**Kick-off: home espresso machine with built-in grinder**

Our customers want café-style coffee from fresh beans, and have no room for a separate grinder. We need one countertop machine that grinds into the portafilter, brews one or two measured cups, froths milk and gives hot water. We plan 60,000 a year at a middle price: cost counts, but so does a solid feel.

**Place.** Over everything that projects, portafilter fitted and cord aside: at most 400 mm wide, 500 mm high and 460 mm deep. Empty mass: 10 kg at most. It stands in a wet, steamy kitchen on a 220 V, 10 A earthed outlet.

**Coffee.** About 9 bar, with water at 90 to 96 °C at the coffee. Standard 58 mm baskets and tampers must fit. Cups up to 90 mm tall go under the outlet.

**Milk.** Steam within 30 seconds of the last coffee. A jug 110 mm tall, standing on the counter, must pass under the steam outlet.

**Supplies.** At least 2 L of water, 250 g of beans and 1 L of waste water.

**Grinding.** At least 25 marked settings. A setting must read the same after cleaning. The user cleans the grinder without tools.

**Loads and life.** Allow 60 N at the end of the portafilter's handle while it is locked, and 10 N from a resting hand while it is filled. Ten drinks a day for five years.

**Safety.** IEC 60335-1 with parts 2-14 and 2-15. The grinder must not run when a finger can reach the burrs.

**Means.** We are an ordinary small-appliance maker with our own assembly, moulding and test lines. Regular suppliers cover castings, forgings, pressings, extrusions, machined parts, glass, rubber, springs, tube, surface treatment, electronics and catalogue components.

**Design reasoning**

**What the brief comes down to**

1. **Pressure sets the largest force.** The basket's rim is 70 mm across, so 9 bar pushes the portafilter down with at most π/4 × 70² × 0.9 = 3,460 N. A vibration pump can reach 15 bar if its relief valve sticks, so I size the heater tube and the manifold for that. The group would then take 5,770 N, with 219 MPa in each of its screws and 21 MPa on the lugs; whether the cast collar and its threads hold that must be worked out before release.
2. **Heat.** A double shot takes about 2 mL/s. Warming that by 75 K needs 2 × 4.19 × 75 = 630 W. Steam wants much more, so I take 1,400 W. With every load on, the machine draws about 1,700 W, or 7.7 A.

**Fitting two stations under 500 mm**

3. **Grinder left, group right.** The cradle in which the portafilter is filled and the group are 131 mm apart, both 118 mm behind the front. The tank spans the back between the sides and is only 43 mm deep at its foot.
4. **The grinder motor hangs through the deck, behind the splash panel.** Its body reaches 115 mm below the gearbox face. Stood on the deck instead, it would raise the hopper by 67 mm, to 556 mm, which is too high. The price is a chute that carries the grounds 92 mm forward.
5. **Two side panels hold everything.** Base, splash panel, deck, control panel and rear cover are screwed to their bosses from inside, so no screw shows on the sides.

**Keeping 3.5 kN out of the plastic**

6. **Group body and collar clamp each other through the deck.** Three M4 screws pull them together on steel sleeves 4.5 mm long. If the screw heads bore on the deck, they would press it with 3,460 / 103 mm² = 34 MPa, and glass-filled nylon would creep at the group's 100 °C. With sleeves, the deck carries only weight and the hand's load on the handle. Each screw sees 3,460 / 3 / 8.8 mm² = 131 MPa.
7. **Three lugs on shallow ramps.** The ramps rise 14.4 mm a turn, a slope of 3.5° at the lugs, so friction holds the portafilter. A turn of 45° locks it and presses the rim 0.8 mm into a 7.8 mm silicone gasket. Contact pressure on the lugs is about 3,460 / 277 mm² = 12.5 MPa.

**Steam soon after coffee**

8. **A flow heater, not a boiler.** Even a 0.3 L boiler needs 0.3 × 4,190 × 45 = 57 kJ to go from brewing to steam, or 40 s at 1,400 W. A cast aluminium block of about 0.3 kg needs 12 kJ, or 9 s. Water runs in a stainless tube inside it, so the aluminium stays dry and carries no pressure. A separate 60 W heater keeps the group hot.
9. **Small valve seats.** Three solenoid valves sit on one PPS manifold. On a 1.2 mm seat, 15 bar lifts the pad with about π/4 × 1.5² × 1.5 = 2.7 N. The valve's spring must hold that, and its coil must beat the spring. A 2 mm seat would need 6.2 N, more than the roughly 3.8 N I expect from a 9 W coil.
10. **The wand turns on a ball.** Tilted 30° forward, its tip stands in front of the tray.

**A grind setting that stays put**

11. **Turning the hopper sets the grind.** Its two lugs, 12 and 17 mm wide, fit the adjusting ring one way only. Ramps of 9 mm a turn move the upper burr 2 mm over 80°, in 30 steps. The gap runs from 0.2 to 1.15 mm. The marks stand on the rim of a flange at the hopper's foot, 5 mm above their index; on the hopper's wall they would be 81 mm above it, and hard to read. The flange also keeps spills out of the grinder's hole.
12. **The upper burr slides but does not turn.** On a plain threaded burr, the 2 N m of grinding torque would act on the setting. A 9 N ball in a 45° groove at 42.5 mm holds only about 0.4 N m. Slots in the housing therefore take the torque, and the ball only marks the steps.
13. **Fingers.** The bean gate opens 9 to 11 mm, and a guard stops it at 11.5 mm, short of a 12 mm finger. A child's test finger, 8.6 mm thick and 58 mm long, still passes. With a plain throat of 8 mm it would have only 6 + 8 + 8 = 22 mm to go to the burrs, so the throat is 53 mm long, and the burr holder's grip runs up through it to lift the gate. With the hopper off, a switch keeps the motor from running.

**Making 60,000 a year**

- **Covers, tray, cradle, chute:** injection-moulded ABS, walls mostly 2 to 2.5 mm. The top cover is PC-ABS, since the heater is under it. The base is PP-GF30. They are drawn with mostly 0.6° of draft, and with 0.7 mm of room for a gate's stub where a face slides or seats.
- **Deck and grinder bodies:** PA6-GF30, about 3 mm thick. The burr holder's grip starts at 4.6 mm, since draft takes 1.6 mm by its tip. Heater rails, manifold and wand socket are PPS-GF40 for heat. Burr holder and housing bore are held to ±0.125 mm, because the finest gap is only 0.2 mm. At the loose end the holder can still shift 0.15 + 0.125 = 0.275 mm sideways, and the burrs could touch at the finest mark: the fit must be closer, or a thinner shim must lower the cone.
- **Sliding pieces:** acetal, with about 0.2 mm of running play.
- **Hopper and tank:** clear SAN, with long draft. Two slides, front and back, form the hopper's outside round its neck.
- **Group, collar, heater block:** die-cast A380, then drilled and tapped.
- **Portafilter body and twin spout:** investment-cast 304, polished.
- **Splash panel, grille, shower screen:** stamped 304, with holes clear of the bends. The basket's 270 holes of 0.36 mm are cut by laser before drawing, and stay in the flat floor.
- **Burrs:** 420 stainless, turned, fluted, hardened and ground.
- **Group gasket, tank socket's seal and wand grip:** compression-moulded silicone.
- **Bought:** gear motor, pump, relief valve, solenoid valves, flow meter, gauge, heating element, cut-outs, switches, fittings, tube and hose. One 3.5 × 13 mm tapping screw serves 57 places.

**Building it up**

1. Fit feet, cord bush, tank socket, pump, flow meter and hoses to the base.
2. Fit selector switch and knob to the right side, then screw both sides to the base.
3. Lower in the splash panel with its water spout and earth bracket.
4. On the bench, build the deck: wand, group, cradle, valves, heater, then the grinder from the motor up.
5. Lower the deck between the sides and screw it from inside.
6. Fit the control panel. Connect tubes and wires, then test for leaks and earth.
7. Fit the top cover. Plug the wires into the control board on the rear cover, and screw that on.
8. Add upper burr, hopper, tank, tray and portafilter.

**Against the brief**

- **Size:** met with the steam wand untilted: 353 mm wide with the knob, 489 mm high, 410 mm deep from handle to tank lip. Turned outward and tilted fully to the right, the wand reaches past 400 mm. It takes that room only in use, but whether the limit covers it is a question for the buyer, still unanswered; if it does, the swivel needs a stop.
- **Mass:** estimated at 8.3 kg; to be weighed.
- **Outlet:** met, 7.7 A.
- **Wet, steamy kitchen:** to be tested, with spills on the top cover and steam at the rear vents.
- **Measured cups:** to be tested. The flow meter counts only delivered water.
- **Brewing pressure:** to be tested. The relief valve is set to 9 bar; coil pull at low mains voltage must be confirmed.
- **Brewing temperature:** to be tested.
- **58 mm accessories:** met for tampers, with a 58.4 mm bore; other baskets are to be tried in the 60.2 mm bowl.
- **Cups:** met, 100 mm from spout to grille.
- **Jug:** met, 132 mm under the tilted tip.
- **Steam in 30 s:** to be tested; 9 s by heat alone.
- **Water:** met, 2.5 L to the brim.
- **Beans:** met. The hopper holds about 0.9 L, and 250 g needs about 0.7 L.
- **Waste:** met, 256 × 143 × 34 mm = 1.2 L with 10 mm of freeboard.
- **Settings:** met, 31 click positions with a mark for each, and the hopper goes on one way only.
- **Cleaning without tools:** met. The hopper lifts off, and the upper burr lifts out after a 20° turn. The finger guard is bonded in, so that it can't be left out, and the bean gate is washed in the hopper. Pushed up its full 13.2 mm from below by the upper burr's grip, the gate leaves 13.2 × cos 29.6° = 11.5 mm for water and a brush.
- **Handle loads:** to be tested. The deck takes the locking torque at 4.5 MPa.
- **Five years' life:** to be tested, above all the wear of steel lugs on the aluminium collar.
- **Safety standards:** to be tested. Mains terminals and signal plugs sit at opposite edges of the control board.
- **Burrs out of reach:** to be tested. A child's finger can pass the gate, but the hand can't. From there it is 6 mm along the floor, 53 mm down the throat and 8 mm more to the burrs, 67 mm in all, and the child's test finger is 58 mm long. The gate's 11.5 mm limit stops a 12 mm finger from above by only 0.5 mm, so that way, like the one up the chute, is to be tested with a test finger. With the hopper off, its switch stops the motor.
- **Price:** not costed.

Some weak spots stay open. Bean flow through the gate and its long throat is untried; if beans jam there, gate and throat must be reshaped. About 15 g of beans stand in the throat, and stay on the burrs when the hopper is lifted off; I have to ask the buyer whether users may be left to scoop them out. The basket's floor may set to a dome of about 2 mm, so its 0.5 mm sheet must become thicker or be pressed to a dome from the start. The tank has a lifting lip but no handle. The brew valve drains against the back of the splash panel, above the tray. I rate the wand for only 10° of backward tilt, though its seat would allow 30°.

design.py (build123d, millimetres) builds the pieces and their assembly, and ends with product, the parts list, where each made piece names the folder of its shop programs. Its other words: bodies: what moves as one, the first standing still; joins: how the copies of a body hold; joints: a tree, each at 0 in the pose drawn; flexible: thin and springy; stops: copies that meet at the end of a range; followers: pushed along until they touch; springs: their two ends; cables: drawn only; order: each copy with the way it comes from, and how far; show: about six seconds of the product at work; carries: the load of its use; yearly: how many are made in a year; spec: the ratings, loads, sizes and flows of such a product; turn: leaves its place by turning; tolerances: datums, sizes and fits that matter, by piece. Part 1 of 4:

FILE: design.py
"""Home espresso machine with a built-in conical grinder."""

from functools import cache
from math import asin, atan2, cos, degrees, radians, sin, tan

from build123d import *


WALL, THICK = 2.5, 3  # covers; pieces that carry load
DRAFT = 0.6
LEAN = tan(radians(DRAFT))
CUT = Mode.SUBTRACT
MIDDLE = [(0, 0)]
BOSS, PILOT, CLEAR = 7.5, 2.8, 3.9  # for 3.5 tapping screws
SMALL_BOSS, SMALL_PILOT, SMALL_CLEAR = 6.2, 2.3, 3.2  # for 2.9 tapping screws
GATE_SINK = 0.7  # room for a gate's stub at a face that slides or seats


def pair(x, y):
    return [(-x, y), (x, y)]


def around(r, angles):
    return [(r * cos(radians(a)), r * sin(radians(a))) for a in angles]


def sieve(pitch, first, last):
    """Holes on concentric circles."""
    return [p for k in range(first, last + 1) for p in around(k * pitch, [60 * i / k for i in range(6 * k)])]


def facing(origin, way, across=None):
    """A place whose z points that way."""
    return Location(Plane(origin, x_dir=across, z_dir=way))


def spot(place, *point):
    return tuple((place * Pos(*point)).position)


ALONG_X = facing((0, 0, 0), (1, 0, 0), (0, 1, 0))

# Body
HALF, INNER, RIM = 166, 140, 140.3  # half widths: over all, of the cross members, to the sides' rims
FOOT_H, FOOT_WEB, BASE_Z, TRAY_Z, DECK_Z, TOP_Z = 5, 1, 18, 65, 238, 347
DEPTH, REAR_Y, PLINTH_Z = 360, 300, 100
DECK_Y = (63, 268)
SPLASH_Y, COLUMN_Y, ROUND, NOSE = 180, 176, 22, 23
NOTCH_X, NOTCH_Y, GUIDE_X = 60, 125, 149.5
FEET = pair(139, 26) + pair(146, 330)  # the rear pair, beside the tank
BASE_SCREWS = [(38, 38), (280, 38)]  # y, z of the screws into the sides
SPLASH_SCREWS = [(199, 110), (199, 185)]
DECK_SCREWS = [(80, 256), (255, 256)]  # a driver passes before the chute and behind the motor
STAND_OFF = 11  # height of the deck's bosses
TOP_SCREWS, TOP_SINK, TOP_CORE = pair(100, 338), 2, 4.8  # x, z: through the rear cover, with sunk heads
REAR_SCREWS = [(318, 120), (318, 320)]
SPLASH_T, SPLASH_BEND = 0.6, 3
SPLASH_LINE = [(159, 67), (SPLASH_Y, 89), (SPLASH_Y, 208), (173, 234)]  # y, z of its front face
SPLASH_FLANGE = (28, 96, 200)  # depth, from z, to z
BRACKET_T, BRACKET_X, BRACKET_Y, BRACKET_Z = 3, (104, INNER - SPLASH_T), (SPLASH_Y + SPLASH_T, 223), (102, 207)
BRACKET_EARTHS = [facing((BRACKET_X[1] - BRACKET_T, 215, z), (-1, 0, 0), (0, 0, -1)) for z in (135, 165)]  # for the cord alone; for the branches

# Control panel, about the gauge's centre
TILT = 12
PANEL = Pos(0, 54, 297) * Rot(90 - TILT, 0, 0)
BEZEL_LOW, BEZEL_HIGH, BEZEL_DEPTH = -53, 55.5, 20
FASCIA_W, FASCIA_H, FASCIA_UP, FASCIA_R, FASCIA_T = 310, 89, 2, 17, 0.8
TAPE_L, TAPE_W, TAPE_T, TAPES = 280, 6, 1.1, [(0, FASCIA_UP + s * 40.5) for s in (-1, 1)]  # foam tape lets bezel and fascia grow apart
KEYS, KEY, KEY_R = pair(107, 0) + pair(65, 0), 23, 8.5
LAMPS, LAMP_HOLE = pair(44, -25.5), 5.4
BADGE, GAUGE_D = (-123.5, 37), 64
BOARD_T, KEY_BOARD_Z = 1.6, -8
KEY_BOARD = [(120, -42), (120, 13), (34, 13), (34, -20), (21, -33)]  # its right half
KEY_BOARD_SCREWS = pair(86, 0) + pair(60, -33)
GAUGE_SCREWS = pair(26, 30)
KEY_PEG, KEY_PLUG, KEY_LINES, LAMP_PITCH = 4.5, (-100, -30), ["GND", "KEY1", "KEY2", "KEY3", "KEY4", "LAMP1", "LAMP2"], 2.54
BEZEL_LUGS, BEZEL_LUG_Z = (-16, 28), -29
BEZEL_SCREWS = [spot(PANEL, 0, y, BEZEL_LUG_Z)[1:] for y in BEZEL_LUGS]
KNOB_Y, KNOB_Z, KNOB_D, KNOB_L, SWITCH_PEG = 130, 301, 45, 19.5, 10.5
SELECTOR = Pos(HALF - WALL, KNOB_Y, KNOB_Z) * ALONG_X
SET_SCREW = Pos(0, -11, 15.5) * Rot(90, 0, 0)  # in the knob, from below

# Drip tray
TRAY = Pos(0, 0, BASE_Z)
TRAY_H, TRAY_L = TRAY_Z - BASE_Z, 180.5
BAY_T, BAY_Z = 3.6, 86  # the wall behind it
GRILLE_X, GRILLE_Y, GRILLE_T, GRILLE_LIP, GRILLE_NOTCH = 132, (24.5, 161), 0.8, 8, (6, 3)
SLOT_W, SLOT_ROWS, FINGER_SLOT = 5, range(35, 150, 14), (-62, 63, 11)  # the wide slot: from x, y, width
SLOT_SPANS = [(-120, -77), (-62, -20), (-5, 41), (55, 120)]
CUP_HOLE, FLOAT, FLOAT_HOLE, FLOAT_H = 26, (110, 44), 20, 24

# Group and portafilter
HEAD_Y, GROUP_X, CRADLE_X = 118, 60, -71
GROUP, CRADLE = Pos(GROUP_X, HEAD_Y, DECK_Z), Pos(CRADLE_X, HEAD_Y, DECK_Z)
TRIM_R, TRIM_H, TRIM_T = 49, 18.5, 1.5
BODY_R, LUG_R, LUG_T, LUG_ARC, LUGS = 35, 41, 6, 26, (90, 210, 330)  # lugs
LIP, RELIEF_Z, SQUEEZE = 0.8, -2, 0.8  # a fingernail passes between the basket's lip and the relief
LOCK, LOCK_LEAD, RIM_Z = 45, 14.4, -6
COLLAR_R, COLLAR_Z, FLANGE_Z, SCREEN_Z, GROOVE_Z = 46, -17, 7, -9, 1.5
COLLAR_SCREWS, SPACER = around(41, [a + 38 for a in LUGS]), (6, 4.2, THICK + TRIM_T)
GROUP_PORTS, GROUP_EARTH, SCREEN_TAP = pair(14, 0), (0, 17), 9.5
STRAP_T, STRAP_PULL = 0.8, 0.4  # the spring brackets of group heater and cut-outs are pulled down so far
WARMER, WARMER_H, WARMER_EARS = Rot(0, 0, 98) * Pos(0, 35, FLANGE_Z), 5, pair(20, 0)  # the group's heater
WARMER_TAPS = [spot(WARMER, *p, WARMER_H - STRAP_PULL) for p in WARMER_EARS]
PORTAFILTER = GROUP * Pos(0, 0, RIM_Z)
BODY_H, BODY_FLOOR, DISC_T, NECK_L, HANDLE_L, DROOP = 36, -32.5, 4.5, 40, 90, 9
SPOUT_BORE_Z, SPOUT_TAP = -11.5, 10
NECK = Pos(0, -30, -25) * Rot(90 + DROOP, 0, 0)
HANDLE = PORTAFILTER * NECK * Pos(0, 0, NECK_L)
BASKET_D, BASKET_H, BASKET_T = 58.4, 24.5, 0.5  # 58 mm commercial basket
WIRE_D, WIRE_BEND, WIRE_Z, WIRE_GROOVE, WIRE_SLOT = 1, 12, -10, 33.2, 1.2
SCREEN_D, SCREEN_T, SCREEN_BORE, SCREEN_HOLE, SCREEN_HOLES = 56.6, 0.4, 5.3, 0.5, sieve(3, 3, 8)
BASKET_HOLE, BASKET_HOLES = 0.36, sieve(2.4, 1, 9)
CRADLE_R, LEDGE_Z = 45.3, -54
CRADLE_SCREWS = around(41, (45, 135, 270))
DOSE_SWITCH = Pos(0, 55, LEDGE_Z) * Rot(0, 0, 180)  # on the cradle
SWITCH_HOLES, ACTUATOR_Y, ACTUATOR_EARS, DOSE_TRAVEL = pair(4.75, 0), 33.5, 10.5, 1  # the switch is worked 1 before the portafilter meets the cradle
ACTUATOR, ACTUATOR_SPRING = CRADLE * Pos(0, ACTUATOR_Y, LEDGE_Z + 5.7) * Rot(-90, 0, 0), (-3.5, 1.3)

# Steam wand and hot water spout
WAND = Pos(121, 112, DECK_Z)
WAND_D, WAND_WALL, WAND_BEND, GRIP_D, GRIP_BORE = 10, 1.5, 20, 15.5, 9.7
WAND_LINE = [(0, 0, 8), (0, 0, -19), (5, -33, -48), (-3, -50, -132)]
SPOUT = Pos(116, SPLASH_Y, 196)
SPOUT_LINE = [(0, 12, 0), (0, -34, 0), (-4, -38, -54)]
TIP_CONE, TIP_CHAMFER, TIP_BORE, SPOUT_THREAD, SPOUT_HOLE = (11.6, 7), 2, 4, 16, WAND_D + 0.3  # cone: diameter, length
TIP_D, TIP_THREAD, TIP_TAP, STEAM_TIP, WATER_TIP = 14.5, 8, 2, (27, 1.5), (20, 4)  # length, jet
SWIVEL_SCREWS, SWIVEL_H, BALL_R, BALL_Z, SEAT_R, WAND_TILT = [(0, -23), (0, 23)], 22, 10, 9, 13, 30
WAND_SWING = (-82, 162)  # from the twin spout to the water spout

# Grinder, about the gearbox's face
HOPPER_X, HOPPER_Y, GRINDER_Z = -79, 210, 289
GRINDER = Pos(HOPPER_X, HOPPER_Y, GRINDER_Z) * Rot(0, 0, degrees(atan2(CRADLE_X - HOPPER_X, HOPPER_Y - HEAD_Y)))
THROW = HOPPER_Y - HEAD_Y  # from the burrs to the basket
MOTOR_EAR_Z, MOTOR_EARS, MOTOR_SCREWS = -38, around(36, (30, 150, 270)), around(18, (45, 135, 225, 315))
FLOOR_T, BURR_Z, BURR_H, CONE_R, CONE_ANGLE, HEXAGON = 4, 12, 18, 19, 30, 7
SHAFT_D, SHAFT_FLATS, SHIM = 12, 10, (15, 9, 0.3)
RING_D, CHAMBER_R, CARRIER_LUGS, SPRING_R, RAMP_R = 48, 27.25, (90, 210, 330), 37.5, (34.2, 37.2)
HOLDER_LUG, HOLDER_LUG_Z, HOLDER_LUG_R, HOLDER_TURN = (-21, 9), 12, 30.4, 20  # bayonet of the upper burr, in degrees beside the carrier's lugs
HOLDER_R, BURR_FIT = CHAMBER_R - 0.15, [-0.125, 0.125]  # holder and bore are both held to this band: with more play the burrs could touch
CARRIER_KEY = (HOLDER_LUG[0] - HOLDER_TURN - 1, HOLDER_LUG[1] + 6)
ADJUSTER_Z, RETAINER_Z, POSTS, POST_R, ADJUSTER_PLAY = 39, 42.3, (30, 150, 270), 51, 0.2
GRIND_STEPS, GRIND_TURN, GRIND_LEAD, RELEASE = 30, 40, 9, 55  # 2 mm of lift from mark 0 to 30; the hopper comes off 15 degrees past the scale
GRIND_STEP = 2 * GRIND_TURN / GRIND_STEPS
BAYONET, DETENT, DETENT_Z, SKIRT_R = {0: 12, 180: 17}, (0, 42.5), (0.3, 9.3), 37.85  # unlike lugs key the hopper: angle and width
INTERLOCK = Pos(52.3, -7.2, THICK) * Rot(0, 0, 90)  # on the retainer
LEVER_HINGE, LEVER_PRESSED = (-8.6, 7.6, 3.2), 3.5  # the interlock's lever is free at 12.5 degrees, switches at 5 and ends at 2
HOOD_W, HOOD_START, HOOD_END, PORT_W = 42, -33, -112, 18
CHUTE_END, CHUTE_SCREWS = DECK_Z - 20 - GRINDER_Z, pair(25.5, -75)
# Flutes: count, ball, height, depth there, skew, dive, length below and above. Breakers end before the outlet, where the fine teeth fade to 0.1
CONE_FLUTES = [(36, 3, 6.5, 0.7, 35, 1.5, 9, 11), (6, 10, 13.5, 3, 40, 4, 17, 17)]
RING_FLUTES = [(36, 3, 1, 0.1, -20, 2.5, 3, 17), (9, 5, 4, 0, -15, 9, 2, 15)]
HOPPER = Pos(HOPPER_X, HOPPER_Y, GRINDER_Z + ADJUSTER_Z)
THROAT, HOLDER_GRIP, SCALE_R = 45, 4.6, 57  # the throat is longer by this, so that a child's finger, 58 long, ends short of the burrs
HOPPER_R, HOPPER_H, HOPPER_KNEE, GUARD_Z = 68, 111 + THROAT, (64.5, 51.5 + THROAT), 48 + THROAT
HOPPER_FLOOR = [(39.8, 20.5 + THROAT), (17.3, 7.7 + THROAT)]
GUARD_LEGS, GUARD_BORE, GUARD_PEG = around(22, (90, 210, 330)), 4.2, 3.7  # the play takes up the scatter of the pegs' places
GATE_SEAT, GATE_LIFT, GATE_SPARE, GATE_DISH, GATE_TOP = 8.1 + THROAT, 11.6, 1.6, 4, 5.8  # open, its gap is 10 mm (11.5 at most): beans pass, a 12 mm finger doesn't
GATE_Z = GATE_SEAT + GATE_LIFT

# Water circuit
TANK = Pos(0, 331, PLINTH_Z)
TANK_W, TANK_L, TANK_H, TANK_WALL, POPPET_LIFT, VALVE_WASHER = 262, 43, 243, WALL, 2.5, (13, 3, 2)  # full and bulging, the tank clears the eave and the drip ledges
POPPET_R, POPPET_FLANGE = 4.7, (-12, -10)  # the spring's seat: from z, to z
TANK_FEET, TANK_FOOT = pair(100, 0), (24, TANK_L - 1, 22)
SOCKET_SCREWS, SOCKET_EAR_Z, SOCKET_BARB = pair(22, 0), -13, (-6.5, 0)
BARB_D, BARB_BORE, HOSE_Z, PUMP_Y = 4.6, 2.6, 45, 232
PUMP, TEE, METER = (Pos(x, PUMP_Y, HOSE_Z) for x in (20, -55, -100))
MOUNTS, MOUNT_HOLE, STAND_Z = (-36, 49), 17, 20
METER_SCREWS = around(23, (135, 315))
CORD, DRAIN = (-60, 62), (55, 71)  # x, z of their holes
CORD_SEAT, HOSE_D, DRAIN_HOLE = 2.8, 7, 6.4
BLOCK = Pos(66, 218, 268)
COIL_D, COIL_WALL, COIL_R, COIL_LEGS, COIL_Y, COIL_END = 5, 0.5, 8, 6, 42, -68
COIL_X = [(k - (COIL_LEGS - 1) / 2) * 2 * COIL_R for k in range(COIL_LEGS)]
BLOCK_T, ELEMENT_D, ELEMENT_X, ELEMENT_Z, PAD_Z, CUTOUT_STRAP = 4, 8, 24, 7.5, 11, 3.5
TAP_Z = PAD_Z + CUTOUT_STRAP - STRAP_PULL
BLOCK_SCREWS, CUTOUTS, SENSOR = pair(53, -37) + pair(53, 22), [(0, -22), (0, 12)], (-40, 0)
BLOCK_TAPS = [(x, y + s * 12) for x, y in CUTOUTS for s in (-1, 1)] + pair(*SENSOR)
RAILS, RAIL_SCREWS = [Pos(BLOCK.position.X, BLOCK.position.Y + y, DECK_Z + STAND_OFF) for _, y in BLOCK_SCREWS[::2]], pair(36, 0)
MANIFOLD = Pos(-16, 166, DECK_Z + THICK)
MANIFOLD_W, MANIFOLD_L, MANIFOLD_H = 30, 88, 22
VALVES, MANIFOLD_SCREWS = (-30, 0, 30), [(-10, -15), (10, 15)]
SEAT_DEPTH, GALLERY_Z, OUTLET_Z, VALVE_LIFT = 9, 6.5, 13.5, 1.5
SEAT_BORE = 1.2  # the orifice on which the solenoid valves hold their pressure
GAUGE_EARTH = facing((18, 0, -26), (0, 0, -1), (0, -1, 0))
GALLERY_ENDS = [facing((0, s * MANIFOLD_L / 2, GALLERY_Z), (0, s, 0), (0, 0, 1)) for s in (-1, 1)]

# Springs: outside, wire, fitted length
CARRIER_COIL, ACTUATOR_COIL, POPPET_COIL, GATE_COIL = (6, 0.7, 12), (4.2, 0.5, 12.2), (7, 0.5, 10), (5.6, 0.35, 23)

# Control board
BOARD = Pos(-45, REAR_Y - 6, 166) * Rot(90, 0, 0)
BOARD_W, BOARD_H, BOARD_SCREWS = 176, 124, pair(83, 57) + [(x, -42) for x in (-47, -21, 23.5, 61.5)]
LOADS, OUTLETS = {"group": -57, "heater": -36, "pump": -5, "motor": 14, "brew": 33, "steam": 52, "water": 71}, ("brew", "steam", "water")  # first pin's x
TERMINAL_Y, TERMINAL_PITCH, MAINS_X, FUSE_Y, FUSE_PITCH = -53, 7.62, -78, -45.5, 22.5
PLUGS, PLUG_Y, PLUG_PITCH = {"meter": (-72, 3), "dose": (-57, 2), "interlock": (-46, 4), "keys": (-31, len(KEY_LINES)), "sensor": (30, 2), "selector": (45, 3)}, 56, 2.5  # first pin's x, pins


def outline(*corners):
    """A polygon in the open sketch; a corner's third number is its radius."""
    points = [c[:2] for c in corners]
    clockwise = sum((b[0] - a[0]) * (b[1] + a[1]) for a, b in zip(points, points[1:] + points[:1])) > 0
    Polygon(*(points[::-1] if clockwise else points), align=None)
    for x, y, *radius in corners:
        if radius:
            fillet(vertices().sort_by_distance((x, y, 0))[0], radius[0])


def turned(*corners, mode=Mode.ADD):
    """Revolves an (r, z) outline about z."""
    with BuildSketch(Plane.XZ) as profile:
        outline(*corners)
    add(revolve(profile.sketch, mode=Mode.PRIVATE), mode=mode)


def post(spots, d, z0, z1, draft=DRAFT, mode=Mode.ADD):
    """Round bosses or cores, d across at z0 and drafted toward z1."""
    h = abs(z1 - z0)
    shape = Solid.make_cone(d / 2, d / 2 - h * tan(radians(draft)), h) if draft else Solid.make_cylinder(d / 2, h)
    add([facing((x, y, z0), (0, 0, z1 - z0), (1, 0, 0)) * shape for x, y in spots], mode=mode)


def rod(spots, d, z0, z1):
    post(spots, d, z0, z1, 0)


def bore(spots, d, z0, z1):
    post(spots, d, z0, z1, 0, CUT)


def pilot(spots, mouth, end):
    """Cored holes for the tapping screws."""
    post(spots, PILOT, mouth, end, mode=CUT)


def block(spots, w, l, z0, z1, r=0, draft=DRAFT, mode=Mode.ADD):
    """Ribs, pads or pockets, w by l at z0 and drafted toward z1."""
    with BuildSketch() as plan:
        RectangleRounded(w, l, r) if r else Rectangle(w, l)
    shape = Solid.extrude(plan.face(), (0, 0, abs(z1 - z0)))
    if draft:
        shape = shape.draft(shape.faces().sort_by(Axis.Z)[1:-1], Plane.XY, draft)
    add([facing((x, y, z0), (0, 0, z1 - z0), (1, 0, 0)) * shape for x, y in spots], mode=mode)


def earth_thread(place):
    with Locations(place):
        bore(MIDDLE, 3, 0, -6)
        bore(MIDDLE, 2.5, 0, -7.5)


def flatted(d, flats, z0, z1, mode=Mode.ADD):
    with BuildSketch() as plan:
        Circle(d / 2)
        Rectangle(2 * d, flats, mode=Mode.INTERSECT)
    add(Pos(0, 0, z0) * Solid.extrude(plan.face(), (0, 0, z1 - z0)), mode=mode)


def hexagon(flats, z0, z1, mode=Mode.ADD):
    with BuildSketch(Plane.XY.offset(z0)) as plan:
        RegularPolygon(flats / 2, 6, major_radius=False)
    extrude(plan.sketch, z1 - z0, mode=mode)


def ramp(section, middle, start, end, lead):
    """An (r, z) section, which lies at the angle middle, screwed from start to end degrees beside it."""
    path = Edge.make_helix(lead, lead * (end - start) / 360, section[0][0])
    face = Face(Wire.make_polygon([(r, 0, z) for r, z in section]))
    return Pos(0, 0, lead * start / 360) * Rot(0, 0, middle + start) * Solid.sweep(face, Wire([path]), is_frenet=True)


def sectors(r0, r1, start, end, z0, z1, draft=DRAFT, mode=Mode.ADD):
    """Three ring sectors, from start to end degrees beside the burr carrier's lugs, drafted toward z1."""
    with BuildSketch() as plan:
        Circle(r1)
        Circle(r0, mode=CUT)
        Polygon((0, 0), *around(2 * r1, (start, end)), align=None, mode=Mode.INTERSECT)
    shape = Solid.extrude(plan.face(), (0, 0, z1 - z0))
    if draft:
        shape = shape.draft(shape.faces().sort_by(Axis.Z)[1:-1], Plane.XY, draft if z1 > z0 else -draft)
    add([Pos(0, 0, z0) * Rot(0, 0, a) * shape for a in CARRIER_LUGS], mode=mode)


def falling(r0, r1, z0, z1, start, end):
    """Three ramps beside the burr carrier's lugs, which fall anticlockwise."""
    return [ramp([(r0, z0), (r1, z0), (r1, z1), (r0, z1)], a, -end, -start, GRIND_LEAD).mirror(Plane.YZ) for a in CARRIER_LUGS]


def pipe(points, d, inside, bend):
    """A tube or rod through the points, bent at each."""
    with BuildPart() as tube:
        with BuildLine() as path:
            FilletPolyline(*points, radius=bend) if len(points) > 2 else Line(*points)
        with BuildSketch(Plane(points[0], z_dir=Vector(points[1]) - Vector(points[0]))):
            Circle(d / 2)
            if inside:
                Circle(inside / 2, mode=CUT)
        sweep(path=path.wire())
    return tube.part


def end_of(line):
    return facing(line[-1], Vector(line[-1]) - Vector(line[-2]))


def side_holes(screws, x0, x1):
    """Clearance for the screws into both sides."""
    return [Solid.make_cylinder(CLEAR / 2, x1 - x0, Plane((s * x0, y, z), z_dir=(s, 0, 0))) for y, z in screws for s in (-1, 1)]


# Body


def base_body(inset):
    with BuildPart() as body:
        with BuildSketch():
            x, notch, front, back = HALF - 1 - inset, NOTCH_X + inset, 0.5 + inset, DEPTH - 0.5 - inset
            right = [(notch, NOTCH_Y + inset, 12 + inset), (notch, front, 13 - inset), (x, front, ROUND - inset), (x, back, ROUND - inset)]
            outline(*right, *[(-u, v, r) for u, v, r in reversed(right)])
        extrude(amount=BASE_Z - FOOT_H - inset, taper=3)
        fillet(body.edges().group_by(Axis.Z)[-1], 9 - inset)
    return Pos(0, 0, BASE_Z) * Rot(0, 180, 0) * body.part


def hose_slot():
    with BuildPart() as slot:
        block([(SOCKET_BARB[0], REAR_Y + 1.5)], 8.6, 8, 0, HOSE_Z + 5, draft=1)
    return slot.part

def cord_hole():
    """The bushing's 12 x 10.8 hole, in a wall thinned to 2.3."""
    with BuildPart() as hole:
        with Locations(Pos(CORD[0], REAR_Y, CORD[1]) * Rot(-90, 0, 0)):
            flatted(12, 10.8, 0, 5)
            rod(MIDDLE, 16, CORD_SEAT, 100)
    return hole.part

def make_base():
    floor, plinth = FOOT_H + THICK, [(0, (REAR_Y + DEPTH - 1) / 2)]
    mounts = [spot(PUMP, x, s * MOUNT_HOLE)[:2] for x in MOUNTS for s in (-1, 1)]
    stands = mounts + [spot(METER, *p)[:2] for p in METER_SCREWS]
    with BuildPart() as base:
        add(base_body(0))
        add(base_body(THICK), mode=CUT)
        block(pair(GUIDE_X - THICK / 2, 158), THICK + 2 * LEAN * (BASE_SCREWS[0][1] - floor), 270, floor, 52)  # walls that take the sides
        block([(0, TRAY_L + 2)], 2 * INNER - 1, BAY_T, floor, BAY_Z)  # back wall of the tray's bay
        block([(0, TRAY_L + 2 + GATE_SINK)], 24, BAY_T, floor, BAY_Z)  # it steps back round the stub of the tray's gate
        block([(0, TRAY_L + 2 + GATE_SINK - BAY_T)], 18, BAY_T + 2 * LEAN * (BAY_Z - floor), BAY_Z, floor, mode=CUT)
        block(pair(120, 96), 2, 172, floor, BASE_Z)  # rails under the tray
        block(plinth, 2 * INNER - 1, DEPTH - REAR_Y - 1, BASE_Z - 4, PLINTH_Z, 4)  # plinth for the tank
        block([(0, plinth[0][1] - 1.5)], 2 * INNER - 0.6, DEPTH - REAR_Y - 2.6, floor, BASE_Z - 3, 1)
        block(plinth, 2 * INNER - 7, DEPTH - REAR_Y - 6.8, FOOT_H, PLINTH_Z - THICK, 2, mode=CUT)
        add([hose_slot(), cord_hole()], mode=CUT)
        with Locations(TANK):
            block([(0, TANK_L / 2 + 2.3)], 200, THICK, 0, 25)  # kerb that keeps the tank from tipping out
            post(SOCKET_SCREWS, BOSS, -THICK, SOCKET_EAR_Z)
            pilot(SOCKET_SCREWS, SOCKET_EAR_Z, -2)
            post(MIDDLE, 16.6, -THICK, 0, mode=CUT)
            block(TANK_FEET, TANK_FOOT[0] + 0.6, TANK_FOOT[1] + 0.6, -THICK, 0, mode=CUT)  # they guide the tank's feet, and drain its bay
        post(stands, BOSS, floor, STAND_Z)
        post(FEET, BOSS, floor, BASE_Z - 0.5)
        pilot(stands, STAND_Z, floor - 0.5)
        pilot(FEET, FOOT_H, BASE_Z)
        add(side_holes(BASE_SCREWS, GUIDE_X - 4, GUIDE_X + 1), mode=CUT)
        with Locations(Rot(90, 0, 0)):
            bore([DRAIN], DRAIN_HOLE, -TRAY_L, -5 - TRAY_L)
    return base.part


@cache
def side_body(inset):
    """A side's outside or, with an inset, its room, which is open below. Its x is the machine's y, its y the height."""
    front = lambda z: spot(PANEL, 0, 0, -BEZEL_DEPTH - inset)[1] + (z - spot(PANEL, 0, 0, -BEZEL_DEPTH - inset)[2]) * tan(radians(TILT))
    low, head, top, back = BASE_Z - inset, DECK_Z + inset, TOP_Z - inset, DEPTH - inset
    with BuildPart() as body:
        with BuildSketch():
            outline((inset, low), (back, low), (back, top), (front(top), top), (front(head), head), (COLUMN_Y + inset, head, 22 + inset),
                    (COLUMN_Y + inset, TRAY_Z - inset, 28 + inset), (inset, TRAY_Z - inset, NOSE - inset))
        extrude(amount=HALF - RIM - inset, taper=DRAFT)
        face = body.edges().group_by(Axis.Z)[-1]
        fillet([e for e in face if low + 1 < e.center().Y < head + 1], ROUND - inset)
        fillet([e for e in body.edges().group_by(Axis.Z)[-1] if e.center().Y > top - 1], 4 - inset)
    return body.part


def make_side(right):
    inside, screws = HALF - RIM - WALL, SPLASH_SCREWS + DECK_SCREWS + REAR_SCREWS + BEZEL_SCREWS
    with BuildPart() as side:
        block(DECK_SCREWS, 1.6, 34, inside + 0.5, 2)  # gussets of the bosses that carry the deck
        add(side_body(0), mode=Mode.INTERSECT)
        add(side_body(0) - side_body(WALL))
        for spots, end in ((screws, INNER - RIM), (BASE_SCREWS, GUIDE_X - RIM)):
            post(spots, BOSS, inside + 0.5, end)
            pilot(spots, end, inside - 1)
        if right:  # the selector switch's bush and peg, under the knob
            bore([(KNOB_Y, KNOB_Z)], 10.2, inside, inside + WALL)
            bore([(KNOB_Y + SWITCH_PEG, KNOB_Z)], 3.1, inside, inside + WALL)
    return side.part if right else side.part.mirror(Plane.XY)


def between_sides(screws, z=0):
    """Trims a cross member flat to the sides' bosses, and gives it their holes."""
    Box(2 * INNER, 1000, 1000, mode=Mode.INTERSECT)
    add([Pos(0, 0, -z) * hole for hole in side_holes(screws, INNER - 5, INNER)], mode=CUT)


def make_deck():
    length, middle, motor = DECK_Y[1] - DECK_Y[0], [(0, sum(DECK_Y) / 2)], GRINDER_Z + MOTOR_EAR_Z - DECK_Z
    on = lambda place, spots: [spot(place, *p)[:2] for p in spots]
    with BuildPart() as deck:
        block(middle, 2 * INNER + 4, length, 0, 24)
        block(middle, 2 * (INNER - THICK + LEAN * (24 - DECK_SCREWS[0][1] + DECK_Z)), length - 5.5, 24, THICK, mode=CUT)
        block([(0, DECK_Y[0])], 2 * INNER + 8, 18, 24, 9, mode=CUT)  # the rim is low behind the key board
        block([(0, SPLASH_LINE[-1][0] - 2)], 2 * INNER + 4, 2.5, 0, -11)  # apron over the splash panel's edge
        block([(-36, middle[0][1]), (6, middle[0][1])], 2.2, length - 3, THICK, 8)  # ribs
        block([(72, 172)], 132, 2.2, THICK, 8)
        post(on(GRINDER, MIDDLE), 58.4, THICK, 9)  # kerb that keeps water off the motor
        stands = on(WAND, SWIVEL_SCREWS) + on(MANIFOLD, MANIFOLD_SCREWS) + [p for rail in RAILS for p in on(rail, RAIL_SCREWS)]
        for spots, top in ((on(GRINDER, MOTOR_EARS), motor), (stands, STAND_OFF)):
            post(spots, BOSS + 0.5, THICK, top)
            pilot(spots, top, 0)
        post(on(GRINDER, MIDDLE), 54, 9, 0, mode=CUT)
        for spots, d in ((on(GROUP, MIDDLE), 77), (on(WAND, MIDDLE), 2 * BALL_R + 3), (on(CRADLE, CRADLE_SCREWS), CLEAR), (on(CRADLE, [(24, 46)]), 6)):
            bore(spots, d, 0, THICK)
        for x, y in COLLAR_SCREWS:  # notches for the spacers between the group's flange and collar
            with Locations(Pos(GROUP_X + x, HEAD_Y + y) * Rot(0, 0, degrees(atan2(y, x)))):
                block([(-1.9, 0)], 10, SPACER[0] + 0.2, 0, THICK, 3, 0, CUT)
        with Locations(GRINDER * Pos(0, 0, -GRINDER_Z)):
            block([(0, 10 - THROW)], 40, 60, 0, THICK, 10, 0, CUT)  # for the chute
        between_sides(DECK_SCREWS, DECK_Z)
    return deck.part


def make_top_cover():
    """Spilt water is kept from the hopper's hole and the seams, and runs off the eave into the tank's bay."""
    front, back = spot(PANEL, 0, BEZEL_HIGH, -BEZEL_DEPTH)[1] + 0.2, REAR_Y + WALL + 1.5
    middle, lug = (front + back) / 2, REAR_Y - TOP_SINK
    with BuildPart() as cover:
        block([(0, middle)], 2 * INNER, back - front, -WALL, 1.6)
        block([(0, middle + 5)], 2 * INNER - 4, back - front + 6, 1.6, 0, 4, 20, CUT)
        block(pair(INNER - 1.2, middle), 1.8, back - front - 20, -WALL, -14)
        block([(55, y) for y in range(120, 290, 20)], 130, 3, 0, 1, 1, 20)  # ribs on which cups warm
        post([(HOPPER_X, HOPPER_Y)], 95, 0, THICK, 5)  # kerb
        post([(HOPPER_X, HOPPER_Y)], 91, THICK, 0, 5, CUT)
        post([(HOPPER_X, HOPPER_Y)], 86, 0, -WALL, mode=CUT)
        block([(HOPPER_X, HOPPER_Y - 66)], 1.5, 14, 0, -0.4, mode=CUT)  # index of the grind scale
        block(pair(75, front), 24, 8, -WALL, -WALL - 1.8)  # tongues under the bezel
        for x, z in TOP_SCREWS:
            block([(x, lug - 5.5)], 6.8, 11, -WALL, z - TOP_Z - 3.4)
            with Locations(Pos(x, lug, z - TOP_Z) * Rot(90, 0, 0)):
                pilot(MIDDLE, -1, 12)
                pilot([(0, TOP_CORE)], -1, 9.5)  # cores out the lug
    return cover.part


def make_rear_cover():
    """Its y is the machine's height, and its z points forward."""
    low, high, studs = PLINTH_Z, TOP_Z - WALL - GATE_SINK, [spot(BOARD, *p)[::2] for p in BOARD_SCREWS]
    with BuildPart() as cover:
        block([(0, (low + high) / 2)], 2 * INNER + 4, high - low, -WALL, 0)
        block(pair(INNER, (low + high) / 2), 2 * (THICK + LEAN * (REAR_SCREWS[0][0] - REAR_Y - WALL)), high - low - 0.2, -WALL, REAR_Y - DEPTH + THICK)
        post(studs, SMALL_BOSS, 0, REAR_Y - spot(BOARD, 0, 0)[1])
        bore(studs, SMALL_PILOT, -1.2, 7)
        block([(x, z) for x in range(60, 125, 8) for z in (140, 310)], 3, 36, -WALL, 0, 1.4, 2, CUT)  # vents
        block([(92, z + 21) for z in (140, 310)], 80, 1.6, -WALL, -WALL - 2.2)  # drip ledges over them
        post(TOP_SCREWS, 11.4, 0, TOP_SINK)
        post(TOP_SCREWS, 7.4, -WALL, TOP_SINK - WALL, mode=CUT)
        bore(TOP_SCREWS, CLEAR, -WALL, TOP_SINK)
        Box(2 * INNER, 1000, 1000, mode=Mode.INTERSECT)
        add(side_holes([(z, REAR_Y - y) for y, z in REAR_SCREWS], INNER - 5, INNER), mode=CUT)
    return cover.part


def make_splash_panel():
    depth, low, high = SPLASH_FLANGE
    edge = INNER - SPLASH_T - 1  # where the side flanges begin to bend
    with BuildPart() as panel:
        with BuildSketch(Plane.YZ):
            with BuildLine():
                FilletPolyline(*SPLASH_LINE, radius=SPLASH_BEND)
                offset(amount=SPLASH_T, side=Side.RIGHT)
            make_face()
        extrude(amount=INNER, both=True)
        with Locations(*[(s * INNER, SPLASH_Y, (low + high) / 2) for s in (-1, 1)]):  # bend reliefs
            Box(2 * (INNER - edge + 1), 4, high - low + 4, mode=CUT)
        with BuildSketch(Plane.XY.offset(low)):  # side flanges
            outline((-INNER, SPLASH_Y + depth), (-INNER, SPLASH_Y, 1 + SPLASH_T), (INNER, SPLASH_Y, 1 + SPLASH_T), (INNER, SPLASH_Y + depth),
                    (INNER - SPLASH_T, SPLASH_Y + depth), (INNER - SPLASH_T, SPLASH_Y + SPLASH_T, 1), (SPLASH_T - INNER, SPLASH_Y + SPLASH_T, 1), (SPLASH_T - INNER, SPLASH_Y + depth))
        extrude(amount=high - low)
        add(side_holes(SPLASH_SCREWS, edge, INNER), mode=CUT)
        with Locations(SPOUT * Rot(90, 0, 0)):
            bore(MIDDLE, SPOUT_HOLE, 1, -1)
    return panel.part


def make_spout_bracket():
    """Takes knocks on the water spout to the right side's bosses, and is the main earth terminal."""
    (x0, x1), (y0, y1), (z0, z1), t = BRACKET_X, BRACKET_Y, BRACKET_Z, BRACKET_T
    with BuildPart() as bracket:
        with BuildSketch(Plane.XY.offset(z0)):
            outline((x0, y0), (x1, y0, 2 * t), (x1, y1), (x1 - t, y1), (x1 - t, y0 + t, t), (x0, y0 + t))
        extrude(amount=z1 - z0)
        add(side_holes(SPLASH_SCREWS, x1 - t, x1), mode=CUT)
        for place in BRACKET_EARTHS:
            earth_thread(place)
        with Locations(SPOUT * Rot(90, 0, 0)):
            bore(MIDDLE, SPOUT_HOLE, 0, -2 * t)
    return bracket.part


@cache
def tray_body(inset):
    with BuildPart() as body:
        block([(0, TRAY_L / 2)], 2 * (INNER - 0.3 - inset), TRAY_L - 2 * inset, 0, TRAY_H - inset - GRILLE_T * bool(inset))
        fillet(body.edges().group_by(Axis.Z)[-1].sort_by(Axis.Y)[0], NOSE - inset)
    return body.part


def make_drip_tray():
    basin = [(0, 99)]
    with BuildPart() as tray:
        add(tray_body(0))
        add(tray_body(WALL), mode=CUT)
        block(basin, 261, 148, TRAY_H - 1, 0, 9)
        block(basin, 256, 143, TRAY_H, WALL, 6.5, mode=CUT)
        block([(0, sum(GRILLE_Y) / 2)], 2 * GRILLE_X + 0.6, GRILLE_Y[1] - GRILLE_Y[0] + 0.6, TRAY_H, TRAY_H - GRILLE_T, mode=CUT)
        post([FLOAT], 4.4, WALL, 30)  # peg of the float
    return tray.part


def grille_holes():
    """The round holes (centre, diameter), and the slots (from x, to x, y, width), which stop short of them."""
    holes = [((GROUP_X + s * 21, HEAD_Y - 8), CUP_HOLE) for s in (-1, 1)] + [(FLOAT, FLOAT_HOLE)]
    slots = []
    for y in SLOT_ROWS:
        spans = SLOT_SPANS[:2] + [(-5, 16), (103, 120)] if abs(y - HEAD_Y + 8) < CUP_HOLE / 2 + 5 else SLOT_SPANS
        slots += [(a, min(b, FLOAT[0] - FLOAT_HOLE) if abs(y - FLOAT[1]) < FLOAT_HOLE / 2 + 5 else b, y, FINGER_SLOT[2] if (a, y) == FINGER_SLOT[:2] else SLOT_W) for a, b in spans]
    return holes, slots


def make_grille():
    holes, slots = grille_holes()
    front, back = GRILLE_Y
    with BuildPart() as grille:
        block([(0, (front + back - GRILLE_NOTCH[1]) / 2)], 2 * GRILLE_X, back - front - GRILLE_NOTCH[1], 0, GRILLE_T, draft=0)
        with BuildSketch(Plane.YZ):  # the rear edge is bent down, for stiffness
            outline((front, 0), (back - GRILLE_T, 0, 1), (back - GRILLE_T, -GRILLE_LIP), (back, -GRILLE_LIP), (back, GRILLE_T, 1 + GRILLE_T), (front, GRILLE_T))
        extrude(amount=GRILLE_X - GRILLE_NOTCH[0], both=True)
        with BuildSketch():
            for a, b, y, width in slots:
                with Locations(((a + b) / 2, y)):
                    SlotCenterToCenter(b - a, width)
            for centre, d in holes:
                with Locations(centre):
                    Circle(d / 2)
        extrude(amount=GRILLE_T, mode=CUT)
    return grille.part


def make_float():  # an air bell
    with BuildPart() as bell:
        turned((13, 0), (12.6, FLOAT_H, 2), (4, FLOAT_H), (3.8, FLOAT_H + 8, 1.5), (0, FLOAT_H + 8), (0, FLOAT_H + 6.6), (2.3, FLOAT_H + 6.6), (2.65, 0),
               (3.7, 0), (4, FLOAT_H - 1.3), (11.3, FLOAT_H - 1.3, 0.8), (11.7, 0))
    return bell.part


# Control panel


def make_bezel():
    plate, lugs = -FASCIA_T - WALL, [(y, BEZEL_LUG_Z) for y in BEZEL_LUGS]
    with BuildPart() as bezel:
        for inset, top, mode in ((0, 0.7, Mode.ADD), (WALL, plate, CUT)):
            with BuildPart(mode=mode) as shell:
                with BuildSketch(Plane.XY.offset(-BEZEL_DEPTH)):
                    x, low, high = HALF - inset, BEZEL_LOW + inset, BEZEL_HIGH - inset
                    outline((-x, low, 27 - inset), (x, low, 27 - inset), (x, high, 6 - inset), (-x, high, 6 - inset))
                extrude(amount=BEZEL_DEPTH + top, taper=1.5)
                chamfer(shell.edges().group_by(Axis.Z)[-1], 0.8 if inset else 3.5)
        block([(0, FASCIA_UP)], FASCIA_W + 2.2, FASCIA_H + 2.2, 0.7, -FASCIA_T - 0.1, FASCIA_R + 1.1, 30, CUT)
        block(TAPES, TAPE_L + 5, TAPE_W + 4, plate, plate - TAPE_T)  # keeps the wall whole behind the tapes' grooves
        block(TAPES, TAPE_L + 2, TAPE_W + 0.6, -FASCIA_T, -FASCIA_T - TAPE_T, mode=CUT)  # the tapes stand 0.1 proud of them
        block([p for y in BEZEL_LUGS for p in pair(INNER - THICK / 2, y)], THICK + 2 * LEAN * (plate - BEZEL_LUG_Z), 12, plate, BEZEL_LUG_Z - 6)
        block(pair(110, BEZEL_HIGH - WALL - 3.85) + pair(45, BEZEL_HIGH - WALL - 3.85), 2, 8, plate, -BEZEL_DEPTH - 6)  # ribs that carry the top cover
        post(KEY_BOARD_SCREWS + GAUGE_SCREWS, SMALL_BOSS, plate, KEY_BOARD_Z)
        bore(KEY_BOARD_SCREWS + GAUGE_SCREWS, SMALL_PILOT, KEY_BOARD_Z, 0)
        block(KEYS, KEY + 0.7, KEY + 0.7, plate, 0, KEY_R + 0.35, 0, CUT)
        bore(MIDDLE, GAUGE_D + 0.6, plate, 0)
        bore(LAMPS, LAMP_HOLE, plate, 0)
        add(side_holes(lugs, INNER - 4, INNER + 1), mode=CUT)
    return bezel.part


def make_fascia():
    with BuildPart() as fascia:
        with BuildSketch():
            with Locations((0, FASCIA_UP)):
                RectangleRounded(FASCIA_W, FASCIA_H, FASCIA_R)
            Circle(GAUGE_D / 2 + 1, mode=CUT)
            with Locations(*KEYS):
                RectangleRounded(KEY + 2, KEY + 2, KEY_R + 1, mode=CUT)
            with Locations(*LAMPS):
                Circle(LAMP_HOLE / 2, mode=CUT)
        extrude(amount=FASCIA_T)
    return fascia.part


def make_badge():
    with BuildPart() as badge:
        block(MIDDLE, 44, 11.5, 0, 1.6, 5.7, 10)
        block(MIDDLE, 41, 8.5, 1.6, 1.2, 4.2, 20, CUT)
    return badge.part


def make_button():
    """z = 0 is the key board's face."""
    with BuildPart() as button:
        block(MIDDLE, KEY, KEY, 4.3, 11, KEY_R, 1)
        fillet(button.edges().group_by(Axis.Z)[-1], 1.2)
        block(MIDDLE, KEY + 2.4, KEY + 2.4, 3, 4.3, KEY_R + 1.2, 1)  # flange that keeps it behind the bezel
        block(MIDDLE, KEY - 3.4, KEY - 3.4, 3, 9.2, KEY_R - 1.7, 1, CUT)
        post(MIDDLE, 7.6, 9.2, 5)
        block(MIDDLE, 3.74, 3.74, 5, 7.3, draft=0, mode=CUT)  # grips the switch's 3.8 square head
        bore(MIDDLE, 3, 7.3, 9.2)
    return button.part


def knob_moulding():
    """z = 0 is the selector switch's shoulder."""
    r, low = KNOB_D / 2, WALL + 1
    with BuildPart() as knob:
        top = low + KNOB_L
        turned((r, low), (r - 0.4, top, 4), (0, top), (0, top - WALL), (r - 0.4 - WALL, top - WALL, 1.5), (r - WALL, low))
        post(MIDDLE, 10, top - WALL, 10.5)
        block([(0, -7.1)], 6, 7.6, top - WALL, 12)  # boss for the set screw
        with BuildSketch(Plane.XY.offset(10.5)):  # for a 6 mm shaft with a flat at 4.5
            Circle(3.15)
            with Locations((0, 4.65)):
                Rectangle(8, 6, mode=CUT)
        extrude(amount=top - WALL - 10.5, taper=DRAFT, mode=CUT)
        block([(0, 13)], 1.5, 10, top, top - 0.4, mode=CUT)  # index
    return knob.part


def make_knob():
    with BuildPart() as knob:
        add(knob_moulding())
        with Locations(SET_SCREW):
            bore(MIDDLE, 3, 0, -9)
            bore(MIDDLE, 3.2, 5, 12)
    return knob.part


def make_key_board():
    with BuildPart() as board:
        with BuildSketch():
            outline(*[(x, y, 3) for x, y in KEY_BOARD], *[(-x, y, 3) for x, y in reversed(KEY_BOARD)])
        extrude(amount=BOARD_T)
        bore(KEY_BOARD_SCREWS, SMALL_CLEAR, 0, BOARD_T)
        bore([(x, y + s * KEY_PEG) for x, y in KEYS for s in (-1, 1)], 2, 0, BOARD_T)
        bore([(x + s * LAMP_PITCH / 2, y) for x, y in LAMPS for s in (-1, 1)], 0.9, 0, BOARD_T)
    return board.part


def make_control_board():
    with BuildPart() as board:
        block(MIDDLE, BOARD_W, BOARD_H, 0, BOARD_T, 3, 0)
        bore(BOARD_SCREWS, SMALL_CLEAR, 0, BOARD_T)
        bore([(MAINS_X + TERMINAL_PITCH, FUSE_Y + FUSE_PITCH / 2)], 2.7, 0, BOARD_T)  # under the fuse holder
    return board.part

# Group, portafilter and cradle


def make_trim_ring():
    with BuildPart() as ring:
        turned((44.2, 0), (TRIM_R, 0), (TRIM_R - 0.3, -TRIM_H, 1.8), (COLLAR_R + 0.5, -TRIM_H), (COLLAR_R + 0.25, -TRIM_T), (44.2, -TRIM_T))
    return ring.part

def group_casting():
    with BuildPart() as body:
        turned((0, SCREEN_Z), (5, SCREEN_Z), (5.3, SCREEN_Z + 1.3), (26, SCREEN_Z + 1.3), (26.3, SCREEN_Z), (28.5, SCREEN_Z), (29, GROOVE_Z),  # room over the screen
               (35.3, GROOVE_Z), (35.5, -4), (36.7, -4), (36.8, -1.2), (37.7, -1.2), (37.9, THICK), (COLLAR_R, THICK), (COLLAR_R - 0.1, FLANGE_Z), (25.2, FLANGE_Z, 1), (24.5, -4, 1.5), (0, -4))
        block([(0, COLLAR_R)], 20, 1, FLANGE_Z, THICK, mode=CUT)  # flat for the gate
        post(GROUP_PORTS, 12.5, -4, FLANGE_Z, 3)
        post(MIDDLE, 11, -4, FLANGE_Z, 3)
        post([GROUP_EARTH], 8.5, -4, FLANGE_Z, 3)
        post([p[:2] for p in WARMER_TAPS], 7.6, FLANGE_Z, WARMER_TAPS[0][2], 3)
        post(GROUP_PORTS, 4, FLANGE_Z, -5, 3, CUT)  # cored for the drills
        post(MIDDLE, 4, SCREEN_Z, 0, 3, CUT)
    return body.part


def make_group_body():
    with BuildPart() as body:
        add(group_casting())
        bore(COLLAR_SCREWS, 4.5, THICK, FLANGE_Z)
        bore(GROUP_PORTS, 4.2, SCREEN_Z, FLANGE_Z)
        bore(GROUP_PORTS, 5, FLANGE_Z - 6, FLANGE_Z)
        bore(MIDDLE, 5, SCREEN_Z, SCREEN_Z + SCREEN_TAP)
        bore(MIDDLE, 4.2, SCREEN_Z, SCREEN_Z + SCREEN_TAP + 2)
        earth_thread(Pos(*GROUP_EARTH, FLANGE_Z))
        with Locations(*WARMER_TAPS):
            bore(MIDDLE, 3, 0, -6)
            bore(MIDDLE, 2.5, 0, -10)
    return body.part


def collar_casting():
    seat = RIM_Z - LUG_T
    with BuildPart() as collar:
        turned((LUG_R + 0.3, COLLAR_Z), (COLLAR_R - 0.3, COLLAR_Z), (COLLAR_R, -TRIM_T), (LUG_R + 1.1, -TRIM_T))
        for a in LUGS:  # ramps; the lugs come in between them
            add(ramp([(BODY_R + 0.3, seat - 8), (43, seat - 8), (43, seat), (BODY_R + 0.7, seat)], a, LUG_ARC / 2 + 2 - LOCK, 40, LOCK_LEAD))
        split(bisect_by=Plane.XY.offset(COLLAR_Z))
        post(COLLAR_SCREWS, 9, COLLAR_Z, -TRIM_T, 2.5)
        post(COLLAR_SCREWS, 3.2, -TRIM_T, -12, 3, CUT)  # cored for the drill
    return collar.part


def make_collar():
    with BuildPart() as collar:
        add(collar_casting())
        bore(COLLAR_SCREWS, 4, COLLAR_Z, 0)
    return collar.part


def make_group_gasket():  # for a 58 mm group
    """It grips the groove's outer wall; squeezed by a tenth, it fills 85% of its room."""
    low = RIM_Z + BASKET_T - SQUEEZE
    with BuildPart() as gasket:
        turned((30.7, GROOVE_Z), (35.65, GROOVE_Z, 0.5), (35.5, low, 0.8), (30.7, low, 0.5))
    return gasket.part


def make_screen():
    with BuildPart() as screen:
        with BuildSketch():
            Circle(SCREEN_D / 2)
            Circle(SCREEN_BORE / 2, mode=CUT)
            with Locations(*SCREEN_HOLES):
                Circle(SCREEN_HOLE / 2, mode=CUT)
        extrude(amount=SCREEN_T)
    return screen.part


PORTAFILTER_BORE = [(0, 0), (31.4, 0), (30.1, -1.3), (30.1, -26), (19, BODY_FLOOR + 0.5), (7, BODY_FLOOR), (0, BODY_FLOOR)]


def portafilter_casting():
    with BuildPart() as body:
        turned((0, 0), (33.2, 0), (33.4, RELIEF_Z), (BODY_R, RELIEF_Z), (BODY_R, -27, 3), (21, -BODY_H), (0, -BODY_H))
        with BuildPart() as lugs:
            for a in LUGS:  # their undersides follow the collar's ramps
                add(ramp([(33, -LUG_T), (LUG_R, -LUG_T), (LUG_R, 2), (33, 2)], a, -LUG_ARC / 2, LUG_ARC / 2, LOCK_LEAD))
            bore(MIDDLE, 100, RELIEF_Z, 5)
            block([(0, LUG_R)], 12, 0.6, 0, -2 * LUG_T, draft=0, mode=CUT)  # flat where the gate is ground off
        with Locations(NECK):
            turned((0, -11.5), (11.5, -11.5, 11.4), (11.5, 8), (15.5, NECK_L, 1), (0, NECK_L))
        turned(*PORTAFILTER_BORE, mode=CUT)
    return body.part


def make_portafilter_body():
    with BuildPart() as body:
        add(portafilter_casting())
        with Locations(NECK):
            bore(MIDDLE, 8, NECK_L - 15, NECK_L)
            bore(MIDDLE, 6.8, NECK_L - 19, NECK_L)
        bore(MIDDLE, 2 * WIRE_GROOVE, WIRE_Z - WIRE_SLOT / 2, WIRE_Z + WIRE_SLOT / 2)  # groove for the basket's spring
        bore(MIDDLE, 8.5, -BODY_H, BODY_FLOOR)
    return body.part


def basket_wall(t):
    """The basket's inside (t = 0) or outside, from the axis to the lip, which is turned down by 45 degrees."""
    r, floor = BASKET_D / 2 + t, BASKET_T - BASKET_H - t
    return [(0, floor), (r, floor, 5 + t), (r, BASKET_T - t, 2 - t), (BODY_R - LIP - 0.41 * t, BASKET_T - t, 1.3 - t), (BODY_R, BASKET_T - LIP - 1.41 * t)]


def make_basket():
    with BuildPart() as basket:
        turned(*basket_wall(0), *reversed(basket_wall(BASKET_T)))
        bore(BASKET_HOLES, BASKET_HOLE, -BASKET_H - 1, 2 - BASKET_H)
    return basket.part


def basket_spring_line():
    """An open hexagon: the corners lie in the groove, and five long sides give 0.3 to the basket."""
    corners = [Vector(p) for p in around((BASKET_D / 2 + BASKET_T + WIRE_D / 2 - 0.3) / cos(radians(30)), range(0, 360, 60))]
    tail = (corners[-1] - corners[0]) * 0.3
    return [tuple(p) for p in (corners[0] + tail, *corners, corners[-1] - tail)]


def make_basket_spring():
    return pipe(basket_spring_line(), WIRE_D, 0, WIRE_BEND)


def make_rest_disc():
    with BuildPart() as disc:
        turned((4.25, 0), (21, 0), (20.8, -DISC_T, 2.5), (4.25, -DISC_T))
    return disc.part


def spout_troughs():
    with BuildPart() as troughs:
        with BuildSketch(Plane.XZ):
            with BuildLine():
                Polyline((20, -26), (20, -27), (28, -27), (28, 1), (8, 1), (8, -14.5))
                RadiusArc((8, -14.5), (20, -26), 19)
            make_face()
            mirror(about=Plane.YZ)
        extrude(amount=4.5, both=True)
    return troughs.part


def spout_casting():
    with BuildPart() as spout:
        with BuildSketch(Plane.XZ):
            with BuildLine():
                Polyline((0, -16.5), (0, 0), (7.5, 0), (7.5, -6))
                RadiusArc((7.5, -6), (25, -26), 24)
                Line((25, -26), (17, -26))
                RadiusArc((17, -26), (0, -16.5), -19)
            make_face()
            mirror(about=Plane.YZ)
        extrude(amount=7.5, both=True)
        fillet([e for e in spout.edges() if abs(e.center().Y) > 7 and e.geom_type == GeomType.CIRCLE and e.radius > 20], 1.5)
        add(spout_troughs(), mode=CUT)
    return spout.part


def make_twin_spout():
    with BuildPart() as spout:
        add(spout_casting())
        bore(MIDDLE, 8, 0, -SPOUT_TAP)
        bore(MIDDLE, 6.8, 0, -12)
        with Locations(Pos(0, 0, SPOUT_BORE_Z) * Rot(0, 90, 0)):
            bore(MIDDLE, 5, -9, 9)
    return spout.part


def make_handle():
    with BuildPart() as handle:
        turned((4.25, 0), (14.5, 0, 1), (17.5, HANDLE_L), (14.3, HANDLE_L), (14.3, HANDLE_L - 7), (14, HANDLE_L - 7), (11.3, 4, 1), (4.25, 4))
    return handle.part


def make_handle_cap():
    with BuildPart() as cap:
        turned((0, 4), (5, 4, 20), (12, 2.4), (12.3, -6), (14.2, -6), (14.28, 0), (17.5, 0), (17.4, 4, 3.5), (6, 6.6, 35), (0, 6.6))
    return cap.part


CRADLE_WINDOW = 22.4, 11.4
CRADLE_ROOM = [(0, LEDGE_Z), (39, LEDGE_Z), (42.4, -TRIM_H), (42.6, -TRIM_T), (0, -TRIM_T)]


def cradle_mouth():
    """It is 81 wide where the portafilter's lugs, 78.4 across, pass."""
    with BuildPart() as mouth:
        with BuildSketch(Plane.YZ):
            outline((-80, 1 - TRIM_H), (-8, -TRIM_H), (-8, LEDGE_Z), (-80, LEDGE_Z - 1))
        extrude(amount=50, both=True)
    return mouth.part


def cradle_flutes():
    """They core out the rear bosses."""
    with BuildPart() as flutes:
        for x, y in CRADLE_SCREWS[:2]:
            with Locations(Pos(x, y) * Rot(0, 0, degrees(atan2(y, x)))):
                block([(3, 0)], 10, 4.4, LEDGE_Z - 11, -TRIM_H, 2.1)
    return flutes.part


def make_cradle():
    skin = [(0, LEDGE_Z - THICK), (37.6, LEDGE_Z - THICK), (37.8, LEDGE_Z - 11), (40, LEDGE_Z - 11), (41.6, LEDGE_Z), (CRADLE_R - 0.3, -TRIM_H), (CRADLE_R, -TRIM_T), (0, -TRIM_T)]
    with BuildPart() as cradle:
        turned(*skin)
        turned(*CRADLE_ROOM, mode=CUT)
        post(CRADLE_SCREWS[:2], BOSS + 1, LEDGE_Z, -TRIM_T)
        block(pair(13.5, 39.5), 2.4, 8, LEDGE_Z, -TRIM_T)  # ribs beside the portafilter's rear lug
        turned(*skin, mode=Mode.INTERSECT)
        with BuildSketch(Plane.YZ):  # the wings' lower edges rise toward the back
            outline((-50, LEDGE_Z), (-24, LEDGE_Z), (-23.8, LEDGE_Z - 11), (-8, LEDGE_Z - 11), (34, LEDGE_Z - THICK), (50, LEDGE_Z - THICK), (50, -70), (-50, -70))
        extrude(amount=50, both=True, mode=CUT)
        block(pair(33.5, -22.5), 7, 3, LEDGE_Z, LEDGE_Z - 11)  # tips of the ledge
        block([(0, -20)], 60, 100, LEDGE_Z, LEDGE_Z - THICK - 0.1, 29.9, 0, CUT)
        post(CRADLE_SCREWS[2:], BOSS, -TRIM_H, -TRIM_T)
        add(cradle_mouth(), mode=CUT)
        pilot(CRADLE_SCREWS, -TRIM_T, 2.5 - TRIM_H)
        add(cradle_flutes(), mode=CUT)
        block([(0, 40.5)], 27, 7, LEDGE_Z, LEDGE_Z + 14, draft=0)  # frame round the actuator
        block([(0, 49)], 27, 20, LEDGE_Z, LEDGE_Z - THICK)  # shelf for the microswitch
        block([(0, 41)], CRADLE_WINDOW[0], 12, LEDGE_Z, LEDGE_Z + CRADLE_WINDOW[1], draft=0, mode=CUT)
        with Locations(DOSE_SWITCH):
            block(MIDDLE, 15, 5.4, -THICK, -7, 2.6)
            bore(SWITCH_HOLES, 1.7, 0, -7)
    return cradle.part
